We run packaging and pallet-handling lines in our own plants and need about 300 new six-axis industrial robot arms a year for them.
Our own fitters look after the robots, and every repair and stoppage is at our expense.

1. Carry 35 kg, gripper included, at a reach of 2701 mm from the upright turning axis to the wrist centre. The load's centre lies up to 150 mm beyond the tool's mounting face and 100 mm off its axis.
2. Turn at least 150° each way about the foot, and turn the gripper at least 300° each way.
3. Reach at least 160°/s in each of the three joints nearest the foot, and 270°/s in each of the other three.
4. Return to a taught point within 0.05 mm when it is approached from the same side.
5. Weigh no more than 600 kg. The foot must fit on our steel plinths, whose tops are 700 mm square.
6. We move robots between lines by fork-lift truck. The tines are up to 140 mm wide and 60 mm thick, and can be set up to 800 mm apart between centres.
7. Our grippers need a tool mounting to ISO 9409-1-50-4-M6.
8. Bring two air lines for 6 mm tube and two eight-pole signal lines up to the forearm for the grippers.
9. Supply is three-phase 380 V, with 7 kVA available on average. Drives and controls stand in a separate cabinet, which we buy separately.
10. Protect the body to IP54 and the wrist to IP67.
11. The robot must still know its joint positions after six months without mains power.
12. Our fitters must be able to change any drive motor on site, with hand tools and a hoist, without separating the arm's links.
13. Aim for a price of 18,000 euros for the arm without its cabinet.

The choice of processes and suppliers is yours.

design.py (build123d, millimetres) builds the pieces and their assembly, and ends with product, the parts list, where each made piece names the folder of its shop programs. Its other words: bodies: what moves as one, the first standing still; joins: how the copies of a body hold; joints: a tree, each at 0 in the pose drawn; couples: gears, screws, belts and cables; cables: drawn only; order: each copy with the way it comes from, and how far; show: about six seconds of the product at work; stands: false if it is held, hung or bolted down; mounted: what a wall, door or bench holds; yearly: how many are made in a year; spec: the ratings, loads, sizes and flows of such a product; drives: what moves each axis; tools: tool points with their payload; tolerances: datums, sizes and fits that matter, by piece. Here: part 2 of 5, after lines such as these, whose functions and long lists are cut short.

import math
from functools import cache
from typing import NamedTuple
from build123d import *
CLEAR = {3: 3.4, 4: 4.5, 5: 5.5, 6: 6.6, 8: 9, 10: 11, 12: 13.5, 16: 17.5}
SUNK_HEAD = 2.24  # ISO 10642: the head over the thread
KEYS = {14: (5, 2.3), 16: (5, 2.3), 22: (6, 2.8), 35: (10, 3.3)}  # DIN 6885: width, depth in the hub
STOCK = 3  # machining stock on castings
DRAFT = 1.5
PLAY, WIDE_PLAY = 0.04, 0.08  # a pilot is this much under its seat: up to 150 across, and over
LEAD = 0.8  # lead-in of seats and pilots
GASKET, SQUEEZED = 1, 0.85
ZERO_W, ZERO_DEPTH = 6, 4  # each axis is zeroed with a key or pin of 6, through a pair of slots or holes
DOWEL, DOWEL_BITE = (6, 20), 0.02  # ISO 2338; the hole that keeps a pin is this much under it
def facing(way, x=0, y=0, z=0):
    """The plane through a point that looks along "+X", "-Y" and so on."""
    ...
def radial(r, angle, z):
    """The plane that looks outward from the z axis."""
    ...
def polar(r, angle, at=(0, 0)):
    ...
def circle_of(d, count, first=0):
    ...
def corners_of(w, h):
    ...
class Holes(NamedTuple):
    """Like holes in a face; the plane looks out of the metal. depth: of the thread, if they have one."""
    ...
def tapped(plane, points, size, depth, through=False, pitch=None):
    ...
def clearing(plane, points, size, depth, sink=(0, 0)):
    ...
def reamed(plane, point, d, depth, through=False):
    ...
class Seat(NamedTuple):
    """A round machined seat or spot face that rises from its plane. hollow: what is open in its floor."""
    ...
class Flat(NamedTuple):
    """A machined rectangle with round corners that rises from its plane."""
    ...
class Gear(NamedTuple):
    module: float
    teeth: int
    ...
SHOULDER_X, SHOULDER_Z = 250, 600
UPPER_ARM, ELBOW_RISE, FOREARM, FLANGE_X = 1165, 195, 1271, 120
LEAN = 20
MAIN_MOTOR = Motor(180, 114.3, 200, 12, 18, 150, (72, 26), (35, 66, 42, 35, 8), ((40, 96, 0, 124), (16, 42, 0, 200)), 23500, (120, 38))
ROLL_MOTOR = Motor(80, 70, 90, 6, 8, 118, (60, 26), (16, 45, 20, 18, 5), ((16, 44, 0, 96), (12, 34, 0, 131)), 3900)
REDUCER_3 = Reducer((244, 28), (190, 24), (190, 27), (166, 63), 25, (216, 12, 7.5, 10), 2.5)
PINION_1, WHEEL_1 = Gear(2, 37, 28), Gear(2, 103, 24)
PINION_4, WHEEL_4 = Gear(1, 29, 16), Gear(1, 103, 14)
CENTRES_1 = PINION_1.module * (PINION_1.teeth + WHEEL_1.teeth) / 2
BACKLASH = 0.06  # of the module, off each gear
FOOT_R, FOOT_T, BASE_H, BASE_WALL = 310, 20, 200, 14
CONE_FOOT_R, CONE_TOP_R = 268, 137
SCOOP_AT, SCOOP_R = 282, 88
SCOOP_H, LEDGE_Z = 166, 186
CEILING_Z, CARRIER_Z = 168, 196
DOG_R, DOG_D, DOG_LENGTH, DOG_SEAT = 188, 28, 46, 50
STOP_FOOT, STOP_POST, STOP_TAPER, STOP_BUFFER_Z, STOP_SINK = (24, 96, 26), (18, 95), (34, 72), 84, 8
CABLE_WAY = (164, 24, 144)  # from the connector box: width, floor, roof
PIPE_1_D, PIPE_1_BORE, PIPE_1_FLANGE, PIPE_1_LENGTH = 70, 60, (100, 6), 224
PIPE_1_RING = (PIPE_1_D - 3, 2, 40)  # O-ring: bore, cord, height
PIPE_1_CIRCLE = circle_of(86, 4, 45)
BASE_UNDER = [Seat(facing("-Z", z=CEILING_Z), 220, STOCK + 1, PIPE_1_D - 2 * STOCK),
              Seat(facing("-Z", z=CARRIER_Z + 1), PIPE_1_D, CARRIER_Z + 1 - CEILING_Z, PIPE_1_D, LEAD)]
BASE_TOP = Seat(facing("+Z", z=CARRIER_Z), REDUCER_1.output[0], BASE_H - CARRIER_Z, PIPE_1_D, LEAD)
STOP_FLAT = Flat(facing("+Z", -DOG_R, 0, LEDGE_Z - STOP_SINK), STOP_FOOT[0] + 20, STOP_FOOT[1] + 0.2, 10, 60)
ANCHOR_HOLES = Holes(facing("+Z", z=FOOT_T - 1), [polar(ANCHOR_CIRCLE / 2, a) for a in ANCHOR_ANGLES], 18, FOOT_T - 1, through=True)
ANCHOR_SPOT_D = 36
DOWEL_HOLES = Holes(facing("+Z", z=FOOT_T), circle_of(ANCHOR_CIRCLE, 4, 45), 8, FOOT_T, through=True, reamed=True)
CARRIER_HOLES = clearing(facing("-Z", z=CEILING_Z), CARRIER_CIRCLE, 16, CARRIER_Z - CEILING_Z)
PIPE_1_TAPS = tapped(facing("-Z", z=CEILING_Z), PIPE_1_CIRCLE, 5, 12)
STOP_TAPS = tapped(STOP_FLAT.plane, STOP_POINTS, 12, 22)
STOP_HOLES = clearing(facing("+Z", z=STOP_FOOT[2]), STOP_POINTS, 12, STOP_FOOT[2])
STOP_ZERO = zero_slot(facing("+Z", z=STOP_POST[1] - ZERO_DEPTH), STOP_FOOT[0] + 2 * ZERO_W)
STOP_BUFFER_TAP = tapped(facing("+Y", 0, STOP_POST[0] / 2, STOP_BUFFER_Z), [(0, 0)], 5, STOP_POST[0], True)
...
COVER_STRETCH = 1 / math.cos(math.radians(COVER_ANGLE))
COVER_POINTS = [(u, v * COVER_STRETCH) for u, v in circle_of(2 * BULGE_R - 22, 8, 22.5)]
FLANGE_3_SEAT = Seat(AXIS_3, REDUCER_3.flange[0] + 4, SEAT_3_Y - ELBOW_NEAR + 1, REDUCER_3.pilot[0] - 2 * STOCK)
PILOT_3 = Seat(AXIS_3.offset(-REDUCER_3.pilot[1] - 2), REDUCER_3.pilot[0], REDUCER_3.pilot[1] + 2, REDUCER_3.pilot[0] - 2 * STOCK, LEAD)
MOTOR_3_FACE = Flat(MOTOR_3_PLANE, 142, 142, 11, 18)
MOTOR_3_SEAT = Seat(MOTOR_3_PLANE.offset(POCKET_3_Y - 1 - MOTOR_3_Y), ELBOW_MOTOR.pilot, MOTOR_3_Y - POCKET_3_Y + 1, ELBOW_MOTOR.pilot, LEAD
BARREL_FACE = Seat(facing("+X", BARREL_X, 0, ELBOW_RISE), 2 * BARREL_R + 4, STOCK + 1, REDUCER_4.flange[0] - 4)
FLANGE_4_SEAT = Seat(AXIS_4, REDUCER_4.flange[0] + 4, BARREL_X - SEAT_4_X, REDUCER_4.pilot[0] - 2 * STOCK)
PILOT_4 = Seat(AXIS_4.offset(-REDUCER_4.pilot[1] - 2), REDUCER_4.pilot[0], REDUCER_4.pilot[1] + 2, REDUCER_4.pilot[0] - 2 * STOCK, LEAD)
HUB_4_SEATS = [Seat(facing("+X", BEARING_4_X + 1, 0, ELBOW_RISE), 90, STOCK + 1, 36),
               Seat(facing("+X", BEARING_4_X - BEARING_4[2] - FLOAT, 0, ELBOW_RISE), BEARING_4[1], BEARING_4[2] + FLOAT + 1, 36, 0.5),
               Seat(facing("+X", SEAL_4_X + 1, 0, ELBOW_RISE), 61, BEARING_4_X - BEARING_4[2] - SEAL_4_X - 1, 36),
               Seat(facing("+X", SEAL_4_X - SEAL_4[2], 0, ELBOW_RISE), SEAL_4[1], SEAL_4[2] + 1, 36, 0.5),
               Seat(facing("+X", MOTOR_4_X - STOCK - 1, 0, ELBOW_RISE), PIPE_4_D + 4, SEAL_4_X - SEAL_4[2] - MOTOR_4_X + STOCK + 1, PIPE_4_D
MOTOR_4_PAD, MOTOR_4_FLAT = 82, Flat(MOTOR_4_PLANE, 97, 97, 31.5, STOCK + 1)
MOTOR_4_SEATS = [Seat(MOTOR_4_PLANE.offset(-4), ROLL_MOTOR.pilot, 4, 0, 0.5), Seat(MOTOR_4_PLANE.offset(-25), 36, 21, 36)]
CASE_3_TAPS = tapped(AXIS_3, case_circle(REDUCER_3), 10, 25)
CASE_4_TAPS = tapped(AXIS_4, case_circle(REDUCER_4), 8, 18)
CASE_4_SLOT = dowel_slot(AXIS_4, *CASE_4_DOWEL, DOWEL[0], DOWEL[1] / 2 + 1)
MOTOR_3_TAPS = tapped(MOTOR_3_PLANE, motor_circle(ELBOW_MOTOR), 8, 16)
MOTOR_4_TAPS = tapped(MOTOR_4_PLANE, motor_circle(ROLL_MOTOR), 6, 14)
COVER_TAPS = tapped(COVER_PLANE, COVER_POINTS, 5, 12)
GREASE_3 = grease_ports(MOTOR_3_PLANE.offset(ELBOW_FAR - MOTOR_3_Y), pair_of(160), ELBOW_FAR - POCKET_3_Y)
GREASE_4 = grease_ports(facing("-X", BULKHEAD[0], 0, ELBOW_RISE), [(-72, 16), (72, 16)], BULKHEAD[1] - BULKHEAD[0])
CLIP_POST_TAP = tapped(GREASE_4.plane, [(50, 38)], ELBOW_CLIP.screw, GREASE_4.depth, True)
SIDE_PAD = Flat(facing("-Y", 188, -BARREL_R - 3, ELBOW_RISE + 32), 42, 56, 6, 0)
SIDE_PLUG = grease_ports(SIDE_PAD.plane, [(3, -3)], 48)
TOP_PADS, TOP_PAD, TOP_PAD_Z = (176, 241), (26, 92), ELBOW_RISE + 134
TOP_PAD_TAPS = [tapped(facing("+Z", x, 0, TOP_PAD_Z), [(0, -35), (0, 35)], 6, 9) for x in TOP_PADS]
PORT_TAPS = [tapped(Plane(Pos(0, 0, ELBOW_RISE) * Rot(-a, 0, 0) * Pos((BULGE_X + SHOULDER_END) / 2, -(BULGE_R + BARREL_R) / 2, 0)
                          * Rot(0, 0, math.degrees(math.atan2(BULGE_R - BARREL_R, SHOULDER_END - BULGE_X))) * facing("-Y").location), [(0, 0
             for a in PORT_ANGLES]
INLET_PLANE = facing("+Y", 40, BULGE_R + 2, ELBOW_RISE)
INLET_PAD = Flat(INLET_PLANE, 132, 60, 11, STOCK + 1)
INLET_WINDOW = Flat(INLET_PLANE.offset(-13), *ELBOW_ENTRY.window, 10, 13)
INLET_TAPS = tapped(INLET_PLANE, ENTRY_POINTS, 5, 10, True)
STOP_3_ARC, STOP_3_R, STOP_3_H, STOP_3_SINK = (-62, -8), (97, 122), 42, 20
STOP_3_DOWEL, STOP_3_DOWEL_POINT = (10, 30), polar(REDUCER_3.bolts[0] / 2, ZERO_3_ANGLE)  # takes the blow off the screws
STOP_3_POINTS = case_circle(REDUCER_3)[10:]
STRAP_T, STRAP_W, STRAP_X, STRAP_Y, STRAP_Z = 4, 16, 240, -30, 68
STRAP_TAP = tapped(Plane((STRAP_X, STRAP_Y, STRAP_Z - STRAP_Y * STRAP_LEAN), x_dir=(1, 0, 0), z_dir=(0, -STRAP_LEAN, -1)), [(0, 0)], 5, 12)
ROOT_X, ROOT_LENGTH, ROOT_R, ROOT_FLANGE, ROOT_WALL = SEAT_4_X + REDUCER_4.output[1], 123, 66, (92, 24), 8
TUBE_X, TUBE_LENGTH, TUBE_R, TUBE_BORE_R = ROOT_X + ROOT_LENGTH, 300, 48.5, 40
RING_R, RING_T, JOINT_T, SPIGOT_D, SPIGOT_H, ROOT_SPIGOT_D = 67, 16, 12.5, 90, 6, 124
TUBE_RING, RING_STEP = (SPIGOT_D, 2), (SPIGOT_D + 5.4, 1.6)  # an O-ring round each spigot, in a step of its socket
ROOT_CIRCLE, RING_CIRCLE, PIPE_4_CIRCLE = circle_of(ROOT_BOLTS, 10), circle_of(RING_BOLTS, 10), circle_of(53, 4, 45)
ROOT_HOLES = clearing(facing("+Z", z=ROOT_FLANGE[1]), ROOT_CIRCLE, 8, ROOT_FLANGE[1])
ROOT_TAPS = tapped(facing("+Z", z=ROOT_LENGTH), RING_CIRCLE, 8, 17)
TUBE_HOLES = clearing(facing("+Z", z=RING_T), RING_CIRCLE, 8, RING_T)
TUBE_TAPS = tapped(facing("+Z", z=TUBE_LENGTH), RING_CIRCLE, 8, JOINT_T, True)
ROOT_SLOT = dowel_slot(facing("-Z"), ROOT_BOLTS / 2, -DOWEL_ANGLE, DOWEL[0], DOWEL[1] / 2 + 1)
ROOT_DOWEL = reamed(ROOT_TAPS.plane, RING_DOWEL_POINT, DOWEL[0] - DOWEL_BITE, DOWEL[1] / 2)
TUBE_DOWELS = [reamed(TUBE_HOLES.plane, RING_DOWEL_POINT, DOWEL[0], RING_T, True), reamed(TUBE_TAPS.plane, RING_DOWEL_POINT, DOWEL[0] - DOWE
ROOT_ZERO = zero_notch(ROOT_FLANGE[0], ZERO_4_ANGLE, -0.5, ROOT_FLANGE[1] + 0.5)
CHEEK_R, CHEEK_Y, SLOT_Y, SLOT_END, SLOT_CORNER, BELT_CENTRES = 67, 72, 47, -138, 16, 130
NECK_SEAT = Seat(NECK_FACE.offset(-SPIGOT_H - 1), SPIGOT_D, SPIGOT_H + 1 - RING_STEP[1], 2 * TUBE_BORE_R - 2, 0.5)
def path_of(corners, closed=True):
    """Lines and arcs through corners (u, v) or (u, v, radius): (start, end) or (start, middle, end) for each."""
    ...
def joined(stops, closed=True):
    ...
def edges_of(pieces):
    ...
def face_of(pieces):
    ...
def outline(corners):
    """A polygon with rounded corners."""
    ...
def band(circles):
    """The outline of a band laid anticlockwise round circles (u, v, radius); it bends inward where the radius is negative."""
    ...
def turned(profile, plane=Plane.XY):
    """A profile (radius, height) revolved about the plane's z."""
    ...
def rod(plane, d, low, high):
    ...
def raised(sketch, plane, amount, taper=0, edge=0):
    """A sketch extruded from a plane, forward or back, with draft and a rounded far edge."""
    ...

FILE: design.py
def drafted(sketch, plane, back, forth, taper=DRAFT, edge=0):
    """A sketch on a parting plane, drawn out to both sides."""
    with BuildPart() as part:
        add(raised(sketch, plane, forth, taper, edge))
        add(raised(sketch, plane, back, taper, edge))
    return part.part


def slab(w, h, r=0, at=(0, 0)):
    return outline([(u + at[0], v + at[1], r) for u, v in corners_of(w, h)])


def wedge(span, half_angle, r, grow=0):
    """Between two radii, on the sketch's y; its sides point at the origin."""
    lean = math.tan(math.radians(half_angle))
    return outline([(side * (v * lean + grow), v, r) for side, v in ((1, span[0]), (1, span[1]), (-1, span[1]), (-1, span[0]))])


def disc(r, at=(0, 0)):
    with BuildSketch() as sketch:
        with Locations(at):
            Circle(r)
    return sketch.sketch


def cutters(feature):
    """What a machined feature takes away."""
    if isinstance(feature, Seat):
        r, top, lead = feature.d / 2, feature.height, feature.lead
        return [turned([(0, 0), (r, 0), *([(r, top - lead), (r + lead, top)] if lead else [(r, top)]), (0, top)], feature.plane)]
    if isinstance(feature, Flat):
        return [raised(slab(feature.w, feature.h, feature.r), feature.plane, feature.height)]
    over, (sink_d, sink) = 3, feature.sink
    steps = [(sink_d / 2, over), (sink_d / 2, -sink), (feature.d / 2, -sink)] if sink else [(feature.d / 2, over)]
    end = -feature.depth - over * feature.through
    steps += [(feature.d / 2, end)]
    if feature.pitch and not feature.through:
        steps += [(feature.core / 2, end), (feature.core / 2, -feature.drilled)]
    tool = turned([(0, over), *steps, (0, steps[-1][1])])
    return [tool.moved(feature.plane.location * Pos(u, v)) for u, v in feature.points]


def machine(*features):
    """Cuts seats, flats and holes into the part that is being built."""
    add([tool for feature in features for tool in cutters(feature)], mode=Mode.SUBTRACT)


def cored(seat, beyond=1):
    """The room that a core leaves for a seat, its stock still on."""
    return rod(seat.plane, seat.d - 2 * STOCK, STOCK if seat.hollow < seat.d else -beyond - STOCK, seat.height + STOCK + beyond)


def spots(holes, d, height):
    """Spot faces round holes."""
    return [Seat(Plane(place), d, height) for place in holes.places()]


def groove_width(cord):
    return round(1.35 * cord, 1)


def round_groove(bore, cord, z):
    """For an O-ring round a shaft."""
    return turned([(bore / 2 + r, z + side * groove_width(cord) / 2) for r, side in ((0, -1), (cord, -1), (cord, 1), (0, 1))])


def keyway(shaft, low, high, play=0.0):
    width, depth = KEYS[shaft]
    return raised(slab(shaft / 2 + depth - play * 5, width - play, at=((shaft / 2 + depth - play * 5) / 2, 0)), Plane.XY.offset(low), high - low)


def toothed(gear):
    """The outline of a spur gear of 20 degrees, with a tooth on +x."""
    pitch_r = gear.module * gear.teeth / 2
    base_r, root_r = pitch_r * math.cos(math.radians(20)), pitch_r - 1.25 * gear.module

    def half_tooth(r):
        roll = math.acos(min(base_r / r, 1))
        return math.degrees((math.pi / 2 - BACKLASH) / gear.teeth + math.tan(math.radians(20)) - math.radians(20) - math.tan(roll) + roll)

    flank, stops = (root_r, pitch_r, gear.tip), []
    for k in range(gear.teeth):
        for side in (-1, 1):
            stops.append([Vector(*polar(r, 360 * k / gear.teeth + side * half_tooth(r))) for r in flank[::-side]])
    return face_of(joined(stops))


def folded(line, t, r, half):
    """Sheet of thickness t along a middle line (x, z), bent with inside radius r, to half on each side in y."""
    corners = [line[0], *[(*p, r + t / 2) for p in line[1:-1]], line[-1]]
    with BuildPart() as part:
        with BuildSketch(Plane.XZ):
            trace(edges_of(path_of(corners, False)), line_width=t)
        extrude(amount=half, both=True)
    return part.part


# ---------------------------------------------------------------- base

def scoops(r):
    with BuildPart() as part:
        for at in circle_of(2 * SCOOP_AT, 4, 45):
            add(raised(disc(r, at), facing("+Z", z=FOOT_T), SCOOP_H, -3))
    return part.part


def behind_back(depth, z):
    """The x at which a plane so far inside the box's back passes a height."""
    return BOX_BOTTOM_X + (z - BOX_BOTTOM_Z) * math.tan(math.radians(BOX_SLOPE)) + depth / math.cos(math.radians(BOX_SLOPE))


def connector_box():
    """The box and the ledge before it, which carries the stop of axis 1, share one flat side."""
    back, corner = BOX_BOTTOM_X - 20, BOX_EDGE + 5
    side = [(BOX_HEEL_X, 1), (0, 1), (0, BOX_TOP_Z), (BOX_TOP_X, BOX_TOP_Z, 5), (BOX_BOTTOM_X, BOX_BOTTOM_Z, 3), (BOX_HEEL_X, BOX_BOTTOM_Z, 6)]
    with BuildPart() as part:
        for front, top in ((BOX_FRONT_X, BOX_TOP_Z), (-CONE_TOP_R / 2, LEDGE_Z)):
            add(raised(slab(front - back, 2 * BOX_HALF, corner, ((front + back) / 2, 0)), Plane.XY, top, BOX_DRAFT, BOX_EDGE))
        extrude(outline(side).moved(Plane.XZ.location), BOX_HALF + 1, both=True, mode=Mode.INTERSECT)
    return part.part


@cache
def base_body():
    with BuildPart() as part:
        add(turned([(0, -STOCK), (FOOT_R + 0.5, -STOCK), (FOOT_R - 0.5, FOOT_T, 3), (CONE_FOOT_R, FOOT_T), (CONE_TOP_R - 2, BASE_H + STOCK), (0, BASE_H + STOCK)]))
        add(scoops(SCOOP_R), mode=Mode.SUBTRACT)
        fillet([e for e in part.edges() if e.geom_type == GeomType.BSPLINE], 5)
        fillet(part.faces().filter_by(Plane.XY).sort_by(Axis.Z)[1].inner_wires()[0].edges(), 8)
        add(connector_box())
        add(raised(slab(*PLATE), PLATE_PLANE.offset(STOCK), -STOCK - PLATE_PAD - 1))
    return part.part


@cache
def base_room():
    inset = BASE_WALL * math.hypot(1, (CONE_FOOT_R - CONE_TOP_R) / (BASE_H - FOOT_T))
    top_r = CONE_FOOT_R - inset - (CONE_FOOT_R - CONE_TOP_R) * (CEILING_Z - STOCK - FOOT_T) / (BASE_H - FOOT_T)
    with BuildPart() as part:
        add(turned([(0, -STOCK - 1), (CONE_FOOT_R - inset - 8, -STOCK - 1), (CONE_FOOT_R - inset - 8, FOOT_T + 11, 20), (top_r, CEILING_Z - STOCK, 12), (0, CEILING_Z - STOCK)]))
        for at in circle_of(2 * SCOOP_AT, 4, 45):
            add(raised(disc(SCOOP_R + BASE_WALL - 1, at), facing("+Z", z=-STOCK - 2), SCOOP_H, -3), mode=Mode.SUBTRACT)
        # the room in the connector box, its window, and the cable way from it
        low, high = BOX_BOTTOM_Z + BOX_WALL, BOX_TOP_Z - BOX_WALL
        side = [(behind_back(depth, z), z, 4) for depth, z in ((BOX_FRAME, low), (BOX_DEPTH, low), (BOX_DEPTH, high), (BOX_FRAME, high))]
        extrude(outline(side).moved(Plane.XZ.location), CABLE_WAY[0] / 2, both=True)
        add(raised(slab(*PLATE_WINDOW), PLATE_PLANE.offset(STOCK + 1), -STOCK - PLATE_PAD - BOX_FRAME - 2))
        add(rod(EARTH_SPOT.plane, EARTH_BOSS_D, -BOX_WALL, STOCK), mode=Mode.SUBTRACT)
        add(raised(slab(CABLE_WAY[0], CABLE_WAY[2] - CABLE_WAY[1], 12, (0, sum(CABLE_WAY[1:]) / 2)), facing("+X", BOX_HEEL_X + BASE_WALL), 177))
        add(cored(BASE_UNDER[1], 6))
    return part.part


def make_base():
    with BuildPart() as part:
        add(base_body())
        add(base_room(), mode=Mode.SUBTRACT)
        split(bisect_by=Plane.XY)
        add(rod(Plane.XY, 2 * (CONE_TOP_R + STOCK), BASE_H, BASE_H + STOCK), mode=Mode.SUBTRACT)
        machine(*BASE_UNDER, FLOOR_RECESS, BASE_TOP, STOP_FLAT, EARTH_SPOT, VENT_SPOT, *spots(ANCHOR_HOLES, ANCHOR_SPOT_D, 2))
        machine(PLATE_SEAT, DOOR_RECESS, COLLAR_SEAT, HOLDER_WINDOW)
        machine(ANCHOR_HOLES, DOWEL_HOLES, CARRIER_HOLES, PIPE_1_TAPS, STOP_TAPS, PLATE_TAPS, DOOR_TAPS, VENT_TAP, BOARD_TAPS, EARTH_TAP, BASE_CLIP_TAP, FLOOR_TAPS)
    return part.part


FLOOR_HOLES = clearing(facing("+Z", z=FLOOR_PLATE_T), FLOOR_POINTS, 5, FLOOR_PLATE_T)


# closes the base from below
def make_floor_plate():
    with BuildPart() as part:
        extrude(disc(FLOOR_PLATE_R), FLOOR_PLATE_T, (0, 0, 1))
        machine(FLOOR_HOLES)
    return part.part


def make_floor_gasket():
    with BuildPart() as part:
        extrude(pierced(disc(FLOOR_PLATE_R), FLOOR_POINTS, 5, disc(FLOOR_PLATE_R - FLOOR_GASKET_W)), GASKET, (0, 0, 1))
    return part.part


def pipe_profile(d, bore, flange, length):
    """A cable pipe that rises from its flange's seating face; both mouths are eased for the cables."""
    r, inner = d / 2 - PLAY / 2, bore / 2
    return [(inner + 1, -flange[1]), (flange[0] / 2, -flange[1]), (flange[0] / 2, 0), (r, 0), (r, length - 3), (r - 1, length), (inner + 1, length), (inner, length - 1), (inner, 1 - flange[1])]


PIPE_1_PROFILE = pipe_profile(PIPE_1_D, PIPE_1_BORE, PIPE_1_FLANGE, PIPE_1_LENGTH)
PIPE_1_HOLES = clearing(facing("-Z", z=-PIPE_1_FLANGE[1]), PIPE_1_CIRCLE, 5, PIPE_1_FLANGE[1])


def make_axis_1_pipe():
    with BuildPart() as part:
        add(turned(PIPE_1_PROFILE))
        add(round_groove(*PIPE_1_RING), mode=Mode.SUBTRACT)
        machine(PIPE_1_HOLES)
    return part.part


STOP_SIDE = [(STOP_FOOT[1] / 2, 0), (STOP_FOOT[1] / 2, STOP_FOOT[2]), (STOP_TAPER[0] / 2, STOP_FOOT[2], 9), (STOP_POST[0] / 2, STOP_TAPER[1], 20), (STOP_POST[0] / 2, STOP_POST[1], 1)]
STOP_OUTLINE = STOP_SIDE + [(-u, *rest) for u, *rest in STOP_SIDE[::-1]]


def make_axis_1_stop():
    with BuildPart() as part:
        extrude(outline(STOP_OUTLINE).moved(Plane.YZ.location), STOP_FOOT[0] / 2, both=True)
        machine(STOP_HOLES, STOP_BUFFER_TAP, STOP_ZERO)
    return part.part


PLATE_FACE = facing("+Z", z=PLATE_T)
PLATE_HOLES = clearing(PLATE_FACE, PLATE_POINTS, 5, PLATE_T)
AIR_INLET_HOLES = Holes(PLATE_FACE, AIR_INLET_POINTS, 12.5, PLATE_T, through=True)
BOARD_HOLES = Holes(facing("+Z", z=BOARD_T), BOARD_POINTS, 3.2, BOARD_T, through=True)


def socket_points(socket):
    return corners_of(socket[0] - SOCKET_RIM, socket[1] - SOCKET_RIM - 1)


def socket_window(socket):
    return socket[0] - 3 * SOCKET_RIM, socket[1] - SOCKET_RIM


SOCKET_NUTS = Holes(PLATE_FACE, [(u, v + s[2]) for s in (POWER_SOCKET, SIGNAL_SOCKET) for u, v in socket_points(s)], CLINCH_D, PLATE_T, through=True, reamed=True)


def connector_plate_blank():
    with BuildPart() as part:
        with BuildSketch():
            add(slab(*PLATE))
            for socket in (POWER_SOCKET, SIGNAL_SOCKET):
                add(slab(*socket_window(socket), 3, (0, socket[2])), mode=Mode.SUBTRACT)
        extrude(amount=PLATE_T)
        machine(PLATE_HOLES, AIR_INLET_HOLES)
    return part.part


# closes the back of the connector box
def make_connector_plate():
    with BuildPart() as part:
        add(connector_plate_blank())
        machine(SOCKET_NUTS)
    return part.part


def make_plate_gasket():
    with BuildPart() as part:
        extrude(pierced(slab(*PLATE), PLATE_POINTS, 5, slab(*PLATE_WINDOW)), GASKET, (0, 0, 1))
    return part.part


DOOR_HOLES = clearing(PLATE_FACE, DOOR_POINTS, 3, PLATE_T)
DOOR_SINK_D = round(SUNK_HEAD * 3, 1)


def battery_door_blank():
    with BuildPart() as part:
        extrude(slab(*DOOR), PLATE_T, (0, 0, 1))
    return part.part


def make_battery_door():
    with BuildPart() as part:
        add(battery_door_blank())
        with Locations(DOOR_HOLES.places()):
            CounterSinkHole(DOOR_HOLES.d / 2, DOOR_SINK_D / 2, counter_sink_angle=90)
    return part.part


# it also presses the cell holder's collar onto its seat
def make_door_gasket():
    with BuildPart() as part:
        extrude(pierced(slab(*DOOR), DOOR_POINTS, 3), GASKET, (0, 0, 1))
    return part.part


def make_battery_board():
    with BuildPart() as part:
        extrude(slab(*BOARD, 2), BOARD_T, (0, 0, 1))
        machine(BOARD_HOLES)
    return part.part


# ---------------------------------------------------------------- turret

PARTING = facing("-Y")  # of turret and elbow housing; its sketches are (x, z)


def under_chin(lift=0):
    """All that lies below the turret's sloping chin."""
    run = 250
    rise = run * CHIN_RISE
    with BuildPart() as part:
        for side in (-1, 1):
            for y, up in ((0, 0), (side * EAR_Y, EAR_Y * CHIN_LEAN)):
                with BuildSketch(facing("-Y", y=y)):
                    Polygon((CHIN_X - run / 5, DECK_LOW + lift + up - rise / 5), (CHIN_X + run, DECK_LOW - rise), (CHIN_X + run, DECK_LOW + lift + up + rise), align=None)
            loft(ruled=True)
    return part.part


@cache
def turret_body():
    axis = (SHOULDER_X, SHOULDER_Z)
    with BuildPart() as part:
        # deck, with an ear on each side for the fork pockets
        add(raised(band([(0, 0, DECK_R), (NOSE_X, 0, NOSE_R)]), facing("+Z", z=DECK_LOW - 10), DECK_HIGH - DECK_LOW + 13, edge=16))
        add(drafted(slab(2 * EAR_HALF + 10, 160, at=(0, POCKET_Z)), PARTING, -EAR_Y - STOCK, EAR_Y + STOCK, 1))
        add(drafted(outline([(-400, DECK_LOW - 6), (400, DECK_LOW - 6), (400, DECK_HIGH), (-400, DECK_HIGH)]), PARTING, -300, 300, DECK_DRAFT), mode=Mode.INTERSECT)
        add(under_chin(), mode=Mode.SUBTRACT)
        # a pocket lightens each flank of the nose
        for side in (-1, 1):
            add(raised(outline(FLANK_POCKET), facing("-Y", y=side * FLANK_POCKET_Y), -side * 40, -2), mode=Mode.SUBTRACT)
        # spine, over the cable pipe
        with BuildPart(mode=Mode.PRIVATE) as spine:
            add(drafted(outline(SPINE), PARTING, -SPINE_FAR, -SPINE_NEAR, edge=2))
            add(rod(Plane.XY, 2 * DECK_R - 14, DECK_LOW, SHOULDER_Z + 20), mode=Mode.INTERSECT)
            add(raised(disc(SWEEP_R, axis), facing("-Y", y=DRUM_NEAR + 1), 50, -3), mode=Mode.SUBTRACT)
        add(spine.part)
        # shoulder drum, its motor boss, stop lugs and zero block
        add(drafted(band([(*axis, DRUM_R), (SHOULDER_X - DRUM_R + 10, 380, 8), (NOSE_X + 104, 384, 8)]), PARTING, -DRUM_FAR, -DRUM_NEAR, edge=5))
        add(raised(slab(188, 188, 14, axis), facing("-Y", y=DRUM_FAR - 1), DRUM_FAR - 1 - MOTOR_2_Y - STOCK, 10))
        # the lugs run back to the parting
        for angle in (-LUG_ANGLE, 180 + LUG_ANGLE):
            lug = wedge(LUG_SPAN, LUG_HALF_ANGLE, 4, 1.5).moved(Pos(axis) * Rot(0, 0, angle - 90))
            add(raised(lug, PARTING, LUG_Y, edge=2, taper=1.05))
            add(raised(lug, PARTING, -22, 9))
        add(drafted(slab(ZERO_BLOCK[0], 56, 3, (SHOULDER_X, SHOULDER_Z + ZERO_BLOCK[1] - 28)), PARTING, -ZERO_BLOCK_Y[1], -ZERO_BLOCK_Y[0]))
        add(raised(slab(ZERO_BLOCK[0] - 2, 40, 5, (SHOULDER_X, SHOULDER_Z + DRUM_R - 12)), PARTING, -37, DRAFT))
        # motor 1 stands on a pad, in a relief of the drum
        add(raised(slab(60, 320, 3, (MOTOR_1_FLAT.w / 2 - 28, DECK_HIGH + 161)), facing("-Y", y=SPINE_FAR + 1), -30, -3), mode=Mode.SUBTRACT)
        add(raised(slab(186, 40, 3, (0, MOTOR_1_Z - 13.5)), PARTING, -CENTRES_1 - 90, DECK_DRAFT))
    return part.part


def lifting_bosses():
    with BuildPart() as part:
        for x, y, d in LIFT_BOSSES:
            add(raised(disc(d / 2, (x, y)), facing("+Z", z=CHAMBER_HIGH + 6), LIFT_Z - CHAMBER_HIGH - 6 - 5 * (d < 30), edge=2))
    return part.part


@cache
def gear_chamber():
    with BuildPart() as part:
        add(raised(band([(0, 0, CHAMBER_R), (NOSE_X - 30, 0, NOSE_R - 25)]), facing("+Z", z=CHAMBER_LOW), CHAMBER_HIGH - CHAMBER_LOW, edge=8))
        add(raised(slab(2 * EAR_HALF - 36, 2 * EAR_Y - 70, 20), facing("+Z", z=CHAMBER_LOW), CHAMBER_HIGH - CHAMBER_LOW, edge=8))
        add(under_chin(24), mode=Mode.SUBTRACT)
        add(raised(disc(HUB_1_SEATS[0].d / 2 - 2), facing("+Z", z=CHAMBER_HIGH + 1), BEARING_1_Z - STOCK - CHAMBER_HIGH - 2, 8), mode=Mode.SUBTRACT)
        # bosses keep the tapped holes out of the grease
        for holes in (CASE_1_TAPS, MOTOR_1_TAPS):
            for place in holes.places():
                add(raised(disc(CHAMBER_BOSS_R), Plane(place).offset(-15), 7 - holes.drilled, 6), mode=Mode.SUBTRACT)
        add(raised(disc(DOG_PILLAR_R, (DOG_R, 0)), facing("+Z", z=CHAMBER_LOW - 1), CHAMBER_HIGH - CHAMBER_LOW + 2, 3), mode=Mode.SUBTRACT)
        add(cored(PILOT_1, 6))
        add([cored(seat) for seat in HUB_1_SEATS[1:4]])
        add(rod(Plane.XY, HUB_1_SEATS[1].hollow, BEARING_1_Z, DECK_HIGH + 1))
        add(rod(MOTOR_1_SEAT.plane, MOTOR_1_SEAT.d - 2 * STOCK, -2, MOTOR_1_SEAT.height + 8))
    return part.part


@cache
def spine_room():
    with BuildPart() as part:
        add(raised(outline(SPINE_ROOM), facing("-Y", y=SPINE_FAR - SPINE_WALL), SPINE_FAR - SPINE_NEAR - 2 * SPINE_WALL))
        add(rod(Plane.XY, 2 * DECK_R - 14 - 2 * SPINE_WALL, DECK_LOW, SHOULDER_Z + 20), mode=Mode.INTERSECT)
        add(rod(AXIS_2, 2 * (SWEEP_R + SPINE_WALL), SEAT_2_Y - DRUM_NEAR - SPINE_WALL, 100), mode=Mode.SUBTRACT)
        add(rod(AXIS_2, 2 * DRUM_R + 4, -100, 100), mode=Mode.SUBTRACT)
        add(raised(outline(HATCH_WINDOW), HATCH_PLANE.offset(1), -SPINE_WALL - 3))
        add(rod(OUTLET_PLANE, OUTLET_BORE, -SPINE_WALL - 1, 1))
        add(raised(slab(*ROOF_ENTRY.window, 5), ROOF_ENTRY.plane.offset(1), -SPINE_WALL - 4))
    return part.part

@cache
def shoulder_room():
    with BuildPart() as part:
        add(cored(FLANGE_2_SEAT))
        add(rod(AXIS_2, PILOT_2.hollow, SEAT_2_Y - POCKET_2_Y, 10))
        add(cored(MOTOR_2_SEAT))
    return part.part


# a pocket from the far side that lightens the neck under the shoulder drum
@cache
def neck_room():
    with BuildPart() as part:
        add(raised(outline([(128, DECK_HIGH + 1, 8), (304, DECK_HIGH + 1, 6), (366, 490), (128, 490)]), facing("-Y", y=DRUM_FAR + 1), 100))
        add(rod(AXIS_2, 2 * DRUM_R - 8, -100, 100), mode=Mode.SUBTRACT)
    return part.part


def make_turret():
    with BuildPart() as part:
        add(turret_body())
        add(lifting_bosses())
        for room in (gear_chamber(), spine_room(), shoulder_room(), neck_room()):
            add(room, mode=Mode.SUBTRACT)
        split(bisect_by=Plane.XY.offset(DECK_LOW))
        for taps in EAR_TAPS:
            split(bisect_by=taps.plane, keep=Keep.BOTTOM)
        machine(PILOT_1, *HUB_1_SEATS, DOG_SOCKET, MOTOR_1_FLAT, MOTOR_1_SEAT, FLANGE_2_SEAT, PILOT_2, MOTOR_2_FACE, MOTOR_2_SEAT, TURRET_ZERO_1, TURRET_ZERO_2)
        machine(CASE_1_TAPS, DOG_TAP, CASE_2_TAPS, MOTOR_1_TAPS, MOTOR_2_TAPS, GREASE_1, DRAIN_1, GREASE_2, LIFT_TAPS, *EAR_TAPS, HATCH_TAPS, OUTLET_TAPS, ROOF_TAPS, NOSE_BRACKET_TAPS)
    return part.part


DOG_BORE = (14, 9)
DOG_PROFILE = [(CLEAR[8] / 2, -DOG_SEAT), (DOG_D / 2 - LEAD, -DOG_SEAT), (DOG_D / 2 - PLAY / 2, LEAD - DOG_SEAT), (DOG_D / 2 - PLAY / 2, DOG_LENGTH - LEAD), (DOG_D / 2 - LEAD, DOG_LENGTH),
               (DOG_BORE[0] / 2, DOG_LENGTH), (DOG_BORE[0] / 2, DOG_LENGTH - DOG_BORE[1]), (CLEAR[8] / 2, DOG_LENGTH - DOG_BORE[1])]


# the socket bears the blow; the screw only keeps the dog in
def make_axis_1_dog():
    with BuildPart() as part:
        add(turned(DOG_PROFILE))
    return part.part


POCKET_HOLES = clearing(facing("-Y", y=POCKET[1] / 2 - POCKET_WALL), POCKET_POINTS, 12, POCKET_WALL)
POCKET_KEYHOLES = Holes(facing("-Y", y=-POCKET[1] / 2), POCKET_POINTS, POCKET_ACCESS, POCKET_WALL, through=True)


def make_fork_pocket():
    with BuildPart() as part:
        with BuildSketch(Plane.YZ):
            RectangleRounded(POCKET[1], POCKET[2], 2 * POCKET_WALL)
            RectangleRounded(POCKET[1] - 2 * POCKET_WALL, POCKET[2] - 2 * POCKET_WALL, POCKET_WALL, mode=Mode.SUBTRACT)
        extrude(amount=POCKET[0] / 2, both=True)
        machine(POCKET_HOLES, POCKET_KEYHOLES)
    return part.part


def pierced(sketch, points, size, window=None):
    """A flat outline with its screw holes and its window."""
    with BuildSketch() as flat:
        add(sketch)
        with Locations(points):
            Circle(CLEAR[size] / 2, mode=Mode.SUBTRACT)
        if window:
            add(window, mode=Mode.SUBTRACT)
    return flat.sketch


def make_access_plate():
    with BuildPart() as part:
        extrude(pierced(outline(HATCH), HATCH_POINTS, 5), HATCH_T, (0, 0, 1))
    return part.part


def make_access_gasket():
    with BuildPart() as part:
        with BuildSketch():
            add(outline(HATCH))
            add(outline(HATCH_WINDOW), mode=Mode.SUBTRACT)
            with Locations(HATCH_POINTS):
                Circle(HATCH_SPACER[1] / 2, mode=Mode.SUBTRACT)
        extrude(amount=HATCH_FOAM)
    return part.part


# the bracket's origin lies on the chin, between its screws
NOSE_FOOT = Plane((0, 0, 0), x_dir=(1, 0, CHIN_RISE), z_dir=(CHIN_RISE, 0, -1))
NOSE_FACE_X, NOSE_FACE_Z = NOSE_CLAMP[0] - CLAMP_FOOT - NOSE_BRACKET_X, round(NOSE_CLAMP[2] - CHIN_PLANE.origin.Z)
NOSE_BRACKET_LINE = [*(polar(u, CHIN_ANGLE, polar(BRACKET_T / 2, CHIN_ANGLE - 90)) for u in NOSE_BRACKET_FOOT),
                     *((NOSE_FACE_X - BRACKET_T / 2, NOSE_FACE_Z + up) for up in (-NOSE_BRACKET_DROP, CLAMP_BASE[0] / 2 + 2))]
NOSE_BRACKET_HOLES = clearing(NOSE_FOOT.offset(BRACKET_T), NOSE_BRACKET_TAPS.points, 6, BRACKET_T)
NOSE_CLAMP_TAPS = tapped(Plane((NOSE_FACE_X, 0, NOSE_FACE_Z), x_dir=(0, 0, 1), z_dir=(1, 0, 0)), CLAMP_POINTS, 6, BRACKET_T, True)


def make_nose_bracket():
    with BuildPart() as part:
        add(folded(NOSE_BRACKET_LINE, BRACKET_T, BRACKET_R, NOSE_BRACKET_W / 2))
        machine(NOSE_BRACKET_HOLES, NOSE_CLAMP_TAPS)
    return part.part


# ---------------------------------------------------------------- spur stages of axes 1 and 4

class Pinion(NamedTuple):
    """From the motor shaft's shoulder up."""

    gear: Gear
    bore: float
    hub: tuple  # diameter, length
    recess: tuple  # for the end washer: diameter, depth

    @property
    def length(self):
        return self.hub[1] + self.gear.width

    def profile(self, grind=0):
        r, top, (recess_d, recess) = self.bore / 2 - grind, self.length, self.recess
        mouth = [(recess_d / 2, top), (recess_d / 2, top - recess), (r, top - recess)] if recess else [(r, top)]
        return [(r + 0.5, 0), (self.hub[0] / 2, 0), (self.hub[0] / 2, self.hub[1]), (self.gear.tip, self.hub[1]), (self.gear.tip, top), *mouth, (r, 0.5)]


class Wheel(NamedTuple):
    """From the face that sits on the reducer's input up."""

    gear: Gear
    bore: float
    pilot: tuple  # diameter, depth
    shoulder: tuple  # diameter, height of the bearing's seat
    bearing: tuple
    holes: Holes

    def profile(self, grind=0):
        pilot, journal, top = self.pilot[0] / 2 - grind, self.bearing[0] / 2 + 0.005 + grind, self.shoulder[1] + self.bearing[2]
        return [(pilot + 0.5, 0), (self.gear.tip, 0), (self.gear.tip, self.gear.width), (self.shoulder[0] / 2, self.gear.width, 1), (self.shoulder[0] / 2, self.shoulder[1]), (journal, self.shoulder[1]),
                (journal, top - 0.5), (journal - 0.5, top), (self.bore / 2, top), (self.bore / 2, self.pilot[1]), (pilot, self.pilot[1]), (pilot, 0.5)]


AXIS_1_PINION = Pinion(PINION_1, MAIN_MOTOR.shaft[0], (54, 16), (46, 12))
AXIS_4_PINION = Pinion(PINION_4, ROLL_MOTOR.shaft[0], (25, 12), (0, 0))
# the screws of a wheel stand clear of its bearing, which is pressed on before the wheel goes onto the reducer
AXIS_1_WHEEL = Wheel(WHEEL_1, 76, (92, 5), (97, BEARING_1_Z - WHEEL_1_Z), BEARING_1, clearing(facing("+Z", z=WHEEL_1.width), circle_of(140, 6), 6, WHEEL_1.width))
AXIS_4_WHEEL = Wheel(WHEEL_4, 43, (56, 4), (54, WHEEL_4_X - BEARING_4_X), BEARING_4, clearing(facing("+Z", z=WHEEL_4.width), circle_of(86, 6), 4, WHEEL_4.width))


def gear_blank(spec):
    """The turned blank, less the gaps between its teeth."""
    low = spec.hub[1] if isinstance(spec, Pinion) else 0
    with BuildPart() as part:
        add(turned(spec.profile()))
        with BuildSketch(Plane.XY.offset(low)):
            Circle(spec.gear.tip + 1)
            add(toothed(spec.gear), mode=Mode.SUBTRACT)
        extrude(amount=spec.gear.width, mode=Mode.SUBTRACT)
    return part.part


def pinion(spec):
    with BuildPart() as part:
        add(gear_blank(spec))
        add(keyway(spec.bore, 0, spec.length), mode=Mode.SUBTRACT)
    return part.part


def wheel(spec):
    with BuildPart() as part:
        add(gear_blank(spec))
        machine(spec.holes)
    return part.part


def make_axis_1_pinion():
    return pinion(AXIS_1_PINION)


def make_axis_1_wheel():
    return wheel(AXIS_1_WHEEL)


def make_axis_4_pinion():
    return pinion(AXIS_4_PINION)


def make_axis_4_wheel():
    return wheel(AXIS_4_WHEEL)


# ---------------------------------------------------------------- upper arm

def bow_y(z, inset=0):
    """Where the arm's outer face lies."""
    return BOW_Y + BOW_R - math.sqrt((BOW_R - inset) ** 2 - (z - BOW_Z) ** 2)


def arm_shell(inset):
    """The waisted, bowed beam, or the room inside it."""
    waist = (WAIST_HALF + WAIST_R, WAIST_Z, -WAIST_R - inset)
    plan = band([(0, 0, ARM_LOW_R - inset), waist, (0, UPPER_ARM, ARM_HIGH_R - inset), (-waist[0], *waist[1:])])
    with BuildPart() as part:
        add(raised(plan, facing("-Y", y=ARM_INNER - inset), ARM_INNER - BOW_Y + 5, ARM_DRAFT))
        add(rod(Plane((0, BOW_Y + BOW_R, BOW_Z), x_dir=(0, 1, 0), z_dir=(1, 0, 0)), 2 * (BOW_R - inset), -200, 200), mode=Mode.INTERSECT)
        fillet(part.faces().sort_by(Axis.Y)[-1].edges(), ARM_EDGE - inset * 0.8)
        outer = max((f for f in part.faces() if f.geom_type == GeomType.CYLINDER), key=lambda f: f.area)
        fillet(outer.edges(), 7)
    return part.part


def egg(sizes, z, grow=0.0):
    """The outline of an opening in the arm's outer face; grow 1 is the outer edge of its bevel."""
    large, small, along = sizes
    return band([(0, z, large + grow * EGG_BEVEL["large"]), (0, z + along + math.copysign(grow * EGG_BEVEL["shift"], along), small + grow * EGG_BEVEL["small"])])


def egg_loft(sizes, z, steps):
    """Through outlines (grow, depth) that follow the slope of the face."""
    ends = (z - math.copysign(sizes[0], sizes[2]), z + sizes[2] + math.copysign(sizes[1], sizes[2]))
    slope = Vector(0, bow_y(ends[1]) - bow_y(ends[0]), ends[1] - ends[0])
    normal = Vector(0, -1, slope.Y / slope.Z).normalized()
    with BuildPart() as part:
        sections = []
        for grow, depth in steps:
            plane = Plane((0, bow_y(ends[0]) + depth, ends[0]), x_dir=(1, 0, 0), z_dir=normal)
            sections.append(egg(sizes, z - ends[0], grow).moved(plane.location))
        loft(sections, ruled=True)
    return part.part


@cache
def arm_body():
    with BuildPart() as part:
        add(arm_shell(0))
        # hubs, which flow into the beam
        for z, face, r, wide in ((0, HUB_2_Y, HUB_2_R, ARM_LOW_R - 5), (UPPER_ARM, HUB_3_Y, HUB_3_R, ARM_HIGH_R - 5)):
            top, foot = face + HUB_LIP + STOCK, ARM_INNER - ARM_EDGE
            add(turned([(0, foot), (wide, foot), (wide - 1, ARM_INNER + 6, 30), (r + 1, face - 28, 60), (r, top, 2), (0, top)], facing("+Y", z=z)))
        for seat in HUB_SEATS:
            add(raised(disc(seat.d / 2 - STOCK - 1), seat.plane.offset(STOCK), HUB_LIP + 1, -3), mode=Mode.SUBTRACT)
            add(raised(disc(seat.hollow / 2), seat.plane.offset(-HUB_WELL), HUB_WELL + STOCK + 1, -3), mode=Mode.SUBTRACT)
        # stop lugs
        add(raised(outline([(-ARM_LUG_HALF - 3, 120), (ARM_LUG_HALF + 3, 120), (ARM_LUG_HALF + 3, LUG_R + 18, 6), (-ARM_LUG_HALF - 3, LUG_R + 18, 6)]),
                   facing("-Y", y=ARM_INNER - 2), ARM_INNER - 2 - HUB_2_Y + 2, 1))
        add(raised(wedge((LUG_SPAN[0] + 1, LUG_SPAN[1]), LUG_HALF_ANGLE, 3, 0.4), facing("-Y", y=HUB_2_Y - 4), HUB_2_Y - 4 - ARM_LUG_Y, 1))
        add(raised(slab(2 * HUB_LUG_HALF + 4, 53, 4, (0, HUB_LUG_R - 11)), facing("-Y", y=ARM_INNER - 10), ARM_INNER - 10 - HUB_3_Y + 9, 1).moved(HUB_LUG))
        add(raised(wedge((HUB_LUG_R - 12.5, HUB_LUG_R + 13), HUB_LUG_HALF_ANGLE, 3, 0.3), facing("-Y", y=HUB_3_Y - 11), HUB_3_Y - 11 - HUB_LUG_Y, 1).moved(HUB_LUG))
        # pads for the user's cable guides
        for z, y in PADS:
            add(raised(slab(PAD[0] + 3, PAD[1] + 3, PAD[1] / 2, (0, z)), facing("-Y", y=y + 17), 17 + STOCK, 5))
    return part.part


@cache
def arm_room():
    with BuildPart() as part:
        add(arm_shell(ARM_WALL))
        for z, floor, r, wide in ((0, FLOOR_2_Y, HUB_2_R, ARM_LOW_R), (UPPER_ARM, FLOOR_3_Y, HUB_3_R, ARM_HIGH_R)):
            add(turned([(0, ARM_INNER - 16), (wide - 17, ARM_INNER - 16), (wide - 18, ARM_INNER + 4, 20), (r - 11, floor - STOCK, 4), (0, floor - STOCK)], facing("+Y", z=z)))
        for port in ARM_GREASE:
            add(raised(disc(DIMPLE_D / 2), Plane(port.places()[0]), DIMPLE + STOCK + 1, -3))
        # the wall is thicker behind the pads
        for z, y in PADS:
            add(raised(slab(PAD[0] + 10, PAD[1] + 10, PAD[1] / 2, (0, z)), facing("-Y", y=y + 5), -19, 8), mode=Mode.SUBTRACT)
        # each opening has a bevelled throat, in a thickened rim
        for sizes, z in ((LOW_EGG, 0), (HIGH_EGG, UPPER_ARM)):
            add(egg_loft(sizes, z, ((0.5, 13), (1.6, -2))), mode=Mode.SUBTRACT)
            add(egg_loft(sizes, z, ((0, 40), (0, 8), (1, -4), (1.1, -14))))
    return part.part


PAD_FLATS = [Flat(taps.plane, PAD[0] + 20, PAD[1] + 10, 11, STOCK + 1) for taps in PAD_TAPS]


def make_upper_arm():
    with BuildPart() as part:
        add(arm_body())
        add(arm_room(), mode=Mode.SUBTRACT)
        # the gate is ground off to a small flat
        split(bisect_by=Plane.XY.offset(1.5 - ARM_LOW_R))
        machine(*HUB_FACES, *HUB_SEATS, *ARM_FLOORS, *PAD_FLATS)
        machine(OUTPUT_2_HOLES, OUTPUT_3_HOLES, *ARM_GREASE, *PAD_TAPS, *ARM_BRACKET_TAPS, *BUFFER_TAPS, ARM_EARTH_TAP, ARM_ZERO_2, ARM_ZERO_3)
    return part.part


def arm_bracket_line(height):
    return [(ARM_BRACKET_WEB - ARM_BRACKET_FOOT, BRACKET_T / 2), (ARM_BRACKET_WEB, BRACKET_T / 2), (ARM_BRACKET_WEB, height - BRACKET_T / 2), (ARM_BRACKET_WEB + ARM_BRACKET_TOP, height - BRACKET_T / 2)]


ARM_BRACKET_HOLES = clearing(facing("+Z", z=BRACKET_T), [(v, u) for u, v in ARM_BRACKET_POINTS], 6, BRACKET_T)
ARM_BRACKET_WING = 24


def arm_clamp_taps(height):
    return tapped(Plane((ARM_CLAMP_Z, 0, height), x_dir=(0, 1, 0), z_dir=(0, 0, 1)), CLAMP_POINTS, 6, BRACKET_T, True)


# a Z of strip whose top spreads to the clamp's width
def arm_bracket(height):
    with BuildPart() as part:
        add(folded(arm_bracket_line(height), BRACKET_T, BRACKET_R, ARM_BRACKET_W / 2))
        add(raised(slab(ARM_BRACKET_WING, CLAMP_BASE[0] + 2, at=(ARM_BRACKET_WEB + ARM_BRACKET_TOP - ARM_BRACKET_WING / 2, 0)), Plane.XY.offset(height), -BRACKET_T))
        machine(ARM_BRACKET_HOLES, arm_clamp_taps(height))
    return part.part


def make_low_bracket():
    return arm_bracket(LOW_BRACKET_H)


def make_high_bracket():
    return arm_bracket(HIGH_BRACKET_H)


# ---------------------------------------------------------------- elbow

ROLL_PLANE = facing("+X", z=ELBOW_RISE)


def elbow_web(inset=0):
    """The drum round axis 3, and the web that rises from it to the barrel."""
    x, z, r = ELBOW_KNEE
    return band([(0, 0, ELBOW_R - inset), (x, z, -r - inset), (ELBOW_CHIN[0] - 3 - inset, ELBOW_CHIN[1] + 3 + inset * 1.5, 3), (ELBOW_CHIN[0] - 3 - inset, 150, 3), (-ELBOW_R + 40, 90, 10)])


@cache
def elbow_body():
    with BuildPart() as part:
        add(drafted(elbow_web(), PARTING, -ELBOW_FAR, -ELBOW_NEAR, edge=2))
        # a pocket on each side leaves the front of the web as a rim
        for y, depth in ((-10, 80), (10, -60)):
            with BuildPart(mode=Mode.PRIVATE) as pocket:
                add(raised(elbow_web(13), facing("-Y", y=y), depth, -1))
                add(raised(disc(ELBOW_R + 1), facing("-Y", y=y), depth, DRAFT), mode=Mode.SUBTRACT)
                split(bisect_by=facing("+X", 60))
                split(bisect_by=facing("+Z", z=10))
            add(pocket.part, mode=Mode.SUBTRACT)
        with BuildPart(mode=Mode.PRIVATE) as barrel:
            add(turned([(0, -200), (BULGE_R, -200), (BULGE_R, BULGE_X, 10), (BARREL_R, SHOULDER_END, 6), (BARREL_R, BARREL_X + STOCK), (0, BARREL_X + STOCK)], ROLL_PLANE))
            split(bisect_by=COVER_PLANE.offset(STOCK), keep=Keep.BOTTOM)
            add(raised(disc(ELBOW_R - 3), facing("-Y", y=ELBOW_NEAR + 1), 80, -DRAFT), mode=Mode.SUBTRACT)
        add(barrel.part)
        add(raised(slab(137, 137, 13), facing("-Y", y=ELBOW_FAR - 1), ELBOW_FAR - 1 - MOTOR_3_Y - STOCK, 10))
        for x in TOP_PADS:
            add(drafted(slab(TOP_PAD[0] + 2, 50, 3, (x, TOP_PAD_Z - 24.4)), PARTING, -TOP_PAD[1] / 2, TOP_PAD[1] / 2, 1, 2))
        add(drafted(slab(28, 22, 3, (STRAP_X - 1, STRAP_Z + 11)), PARTING, -12, STRAP_W - STRAP_Y))
        add(raised(slab(SIDE_PAD.w, SIDE_PAD.h, SIDE_PAD.r), SIDE_PAD.plane, -24, -4))
        add(raised(slab(INLET_PAD.w - 6, INLET_PAD.h - 6, INLET_PAD.r - 3), INLET_PLANE.offset(STOCK), -11, -10))
    return part.part


@cache
def motor_4_room():
    inner, mouth = BULGE_R - ELBOW_WALL, BULGE_R - COVER_LIP - 1
    with BuildPart() as part:
        add(turned([(0, -200), (inner, -200), (inner, BULGE_X - 3, 8), (BARREL_R - 7, SHOULDER_END - 3, 8), (BARREL_R - 7, BULKHEAD[0], 4), (0, BULKHEAD[0])], ROLL_PLANE))
        split(bisect_by=COVER_PLANE.offset(-17), keep=Keep.BOTTOM)
        with BuildPart(mode=Mode.PRIVATE) as opening:
            with BuildSketch(COVER_PLANE.offset(STOCK + 1)):
                Ellipse(mouth, mouth * COVER_STRETCH)
            extrude(amount=-26)
        add(opening.part)
        add(rod(ROLL_PLANE, 2 * mouth - 7, -200, BULGE_X))
        add(rod(PARTING, 2 * ELBOW_R - 30, -100, 60), mode=Mode.SUBTRACT)
        add(rod(PARTING, 2 * ELBOW_R + 10, 40, 150), mode=Mode.SUBTRACT)
        add(raised(slab(MOTOR_4_PAD, MOTOR_4_PAD, 10), MOTOR_4_PLANE.offset(STOCK), -10), mode=Mode.SUBTRACT)
    return part.part


@cache
def axis_4_chamber():
    with BuildPart() as part:
        add(turned([(0, BULKHEAD[1]), (PILOT_4.hollow / 2, BULKHEAD[1], 4), (PILOT_4.hollow / 2, SEAT_4_X + 10), (0, SEAT_4_X + 10)], ROLL_PLANE))
        add(rod(ROLL_PLANE, HUB_4_SEATS[0].d - 6, MOTOR_4_X, BEARING_4_X + 1 + STOCK), mode=Mode.SUBTRACT)
        add(raised(slab(MOTOR_4_PAD, MOTOR_4_PAD, 10), MOTOR_4_PLANE, -23), mode=Mode.SUBTRACT)
        add(cored(FLANGE_4_SEAT))
        add(rod(ROLL_PLANE, HUB_4_SEATS[0].hollow, MOTOR_4_X - 5, SEAT_4_X))
    return part.part


@cache
def axis_3_room():
    with BuildPart() as part:
        add(cored(FLANGE_3_SEAT))
        add(rod(AXIS_3, PILOT_3.hollow, SEAT_3_Y - POCKET_3_Y, 10))
        add(cored(MOTOR_3_SEAT))
    return part.part


COVER_FLAT = Flat(COVER_PLANE, 2 * BULGE_R + 20, 2 * BULGE_R * COVER_STRETCH + 20, 10, STOCK + 1)


def make_elbow_housing():
    with BuildPart() as part:
        add(elbow_body())
        for room in (motor_4_room(), axis_4_chamber(), axis_3_room()):
            add(room, mode=Mode.SUBTRACT)
        machine(COVER_FLAT, BARREL_FACE, FLANGE_4_SEAT, PILOT_4, *HUB_4_SEATS, MOTOR_4_FLAT, *MOTOR_4_SEATS, FLANGE_3_SEAT, PILOT_3, MOTOR_3_FACE, MOTOR_3_SEAT, INLET_PAD, INLET_WINDOW)
        machine(CASE_3_TAPS, CASE_4_TAPS, MOTOR_3_TAPS, MOTOR_4_TAPS, COVER_TAPS, GREASE_3, GREASE_4, SIDE_PLUG, *TOP_PAD_TAPS, *PORT_TAPS, INLET_TAPS, STRAP_TAP, CLIP_POST_TAP, CASE_4_SLOT)
    return part.part


def oval(r):
    with BuildSketch() as sketch:
        Ellipse(r, r * COVER_STRETCH)
    return sketch.sketch


def domed(sections):
    with BuildPart() as part:
        loft([oval(r).moved(Pos(0, 0, z)) for r, z in sections], ruled=True)
    return part.part


@cache
def elbow_cover_body():
    rim = BULGE_R - COVER_LIP
    with BuildPart() as part:
        add(domed([(BULGE_R - 0.5, -STOCK), (BULGE_R - 1.5, COVER_RIM - 2), (BULGE_R - 4, COVER_RIM)]))
        add(domed([(rim + 2, COVER_RIM - 1), (rim - 17, COVER_DOME - 2), (rim - 26, COVER_DOME)]))
    return part.part


def elbow_cover_room():
    rim = BULGE_R - COVER_LIP
    return domed([(rim - 1, -STOCK - 1), (rim - 2, 1), (rim - 22, COVER_DOME - COVER_WALL - 1), (rim - 28, COVER_DOME - COVER_WALL)])


COVER_HOLES = clearing(facing("+Z", z=COVER_RIM), COVER_POINTS, 5, COVER_RIM, (10, 1))


def make_elbow_cover():
    with BuildPart() as part:
        add(elbow_cover_body())
        add(elbow_cover_room(), mode=Mode.SUBTRACT)
        split(bisect_by=Plane.XY)
        machine(COVER_HOLES)
    return part.part


def make_elbow_gasket():
    with BuildPart() as part:
        extrude(pierced(oval(BULGE_R - 1), COVER_POINTS, 5, oval(BULGE_R - COVER_LIP)), GASKET, (0, 0, 1))
    return part.part


STOP_3_HOLES = clearing(facing("+Z", z=STOP_3_H), STOP_3_POINTS, 10, STOP_3_H, (17.5, STOP_3_SINK))
STOP_3_DOWEL_HOLE = reamed(facing("+Z", z=STOP_3_H), STOP_3_DOWEL_POINT, STOP_3_DOWEL[0] - DOWEL_BITE, STOP_3_H, True)
STOP_3_ZERO = reamed(radial(STOP_3_R[1], ZERO_3_ANGLE, SEAT_3_Y - REDUCER_3.flange[1] - ZERO_3_Y), (0, 0), ZERO_W, STOP_3_R[1] - STOP_3_R[0], True)

def stop_3_outline():
    inner, outer = ([Vector(*polar(r, a)) for a in (STOP_3_ARC[0], sum(STOP_3_ARC) / 2, STOP_3_ARC[1])] for r in STOP_3_R)
    return face_of(joined([outer, inner[::-1]]))


def make_axis_3_stop():
    with BuildPart() as part:
        extrude(stop_3_outline(), STOP_3_H, (0, 0, 1))
        machine(STOP_3_HOLES, STOP_3_DOWEL_HOLE, STOP_3_ZERO)
    return part.part


STRAP_KNEE = (-11, STRAP_T / 2)
STRAP_LINE = [(11, STRAP_T / 2), STRAP_KNEE, polar(80, 90 + LEAN, STRAP_KNEE)]
STRAP_HOLE = clearing(facing("+Z", z=STRAP_T), [(0, 0)], 5, STRAP_T)
STRAP_TIES = (34, 68)  # holes for cable ties, along the last leg


def strap_tie_holes():
    (x, z), (x2, z2) = STRAP_LINE[1:]
    along = Vector(x2 - x, 0, z2 - z).normalized()
    return Holes(Plane((x, 0, z), x_dir=along, z_dir=(along.Z, 0, -along.X)).offset(STRAP_T / 2), [(u, 0) for u in STRAP_TIES], 4.5, STRAP_T, through=True)


def make_cable_strap():
    with BuildPart() as part:
        add(folded(STRAP_LINE, STRAP_T, STRAP_T, STRAP_W / 2))
        machine(STRAP_HOLE, strap_tie_holes())
    return part.part


PIPE_4_PROFILE = pipe_profile(PIPE_4_D, PIPE_4_BORE, PIPE_4_FLANGE, PIPE_4_LENGTH)
PIPE_4_HOLES = clearing(facing("-Z", z=-PIPE_4_FLANGE[1]), PIPE_4_CIRCLE, 4, PIPE_4_FLANGE[1])


def make_axis_4_pipe():
    with BuildPart() as part:
        add(turned(PIPE_4_PROFILE))
        add(round_groove(*PIPE_4_RING), mode=Mode.SUBTRACT)
        machine(PIPE_4_HOLES)
    return part.part


# ---------------------------------------------------------------- forearm

def spigot(d, z, way):
    """Corners of a pilot that stands out from the face at z, from its root to its end."""
    r, end = d / 2 - PLAY / 2, z + way * SPIGOT_H
    return [(r, z), (r, end - way * LEAD), (r - LEAD, end)]


ROOT_BORE_R = ROOT_R - ROOT_WALL
ROOT_OUTSIDE = [*spigot(ROOT_SPIGOT_D, 0, -1)[::-1], (ROOT_FLANGE[0] - 1, 0), (ROOT_FLANGE[0], 1), (ROOT_FLANGE[0], ROOT_FLANGE[1] - 1), (ROOT_FLANGE[0] - 1, ROOT_FLANGE[1]),
                (ROOT_R, ROOT_FLANGE[1], 1.2), (ROOT_R, ROOT_LENGTH - 1), (ROOT_R - 1, ROOT_LENGTH)]
SOCKET = [(RING_STEP[0] / 2, 0), (RING_STEP[0] / 2, RING_STEP[1]), (SPIGOT_D / 2 + NECK_SEAT.lead, RING_STEP[1]), (SPIGOT_D / 2, RING_STEP[1] + NECK_SEAT.lead), (SPIGOT_D / 2, SPIGOT_H + 1)]  # radius, depth
ROOT_SOCKET = [(r, ROOT_LENGTH - depth) for r, depth in (*SOCKET, (TUBE_BORE_R, SPIGOT_H + 1))]
ROOT_INSIDE = [(TUBE_BORE_R, ROOT_LENGTH - 14, 5), (TUBE_BORE_R + 7, ROOT_LENGTH - 28, 5), (ROOT_BORE_R, ROOT_LENGTH - 40, 8), (ROOT_BORE_R, 24, 8), (ROOT_BORE_R - 4, 14, 8), (ROOT_BORE_R - 4, -SPIGOT_H)]


def make_forearm_root():
    with BuildPart() as part:
        add(turned(ROOT_OUTSIDE + ROOT_SOCKET + ROOT_INSIDE))
        machine(ROOT_HOLES, ROOT_TAPS, ROOT_SLOT, ROOT_DOWEL, ROOT_ZERO)
    return part.part


TUBE_OUTSIDE = [*spigot(SPIGOT_D, 0, -1)[::-1], (RING_R - 1, 0), (RING_R, 1), (RING_R, RING_T - 1), (RING_R - 1, RING_T), (TUBE_R, RING_T, 3),
                (TUBE_R, TUBE_LENGTH - JOINT_T, 3), (RING_R - 1, TUBE_LENGTH - JOINT_T), (RING_R, TUBE_LENGTH - JOINT_T + 1), (RING_R, TUBE_LENGTH - 1), (RING_R - 1, TUBE_LENGTH), *spigot(SPIGOT_D, TUBE_LENGTH, 1)]


def make_forearm_tube():
    with BuildPart() as part:
        add(turned(TUBE_OUTSIDE + [(TUBE_BORE_R, TUBE_LENGTH + SPIGOT_H), (TUBE_BORE_R, -SPIGOT_H)]))
        machine(TUBE_HOLES, TUBE_TAPS, *TUBE_DOWELS)
    return part.part


# ---------------------------------------------------------------- wrist

def flare(sections):
    """A loft along x through rounded rectangles (x, half width, half height, corner radius) with draft on their sides."""
    with BuildPart() as part:
        for x, w, h, r in sections:
            top = w - h * math.tan(math.radians(1.2))
            with BuildSketch(facing("+X", x)):
                add(outline([(w, 0), (top, h, r), (-top, h, r), (-w, 0), (-top, -h, r), (top, -h, r)]))
        loft()
    return part.part


def slot_outline():
    return outline([(SLOT_END, -SLOT_Y, SLOT_CORNER), (2 * CHEEK_R, -SLOT_Y), (2 * CHEEK_R, SLOT_Y), (SLOT_END, SLOT_Y, SLOT_CORNER)])
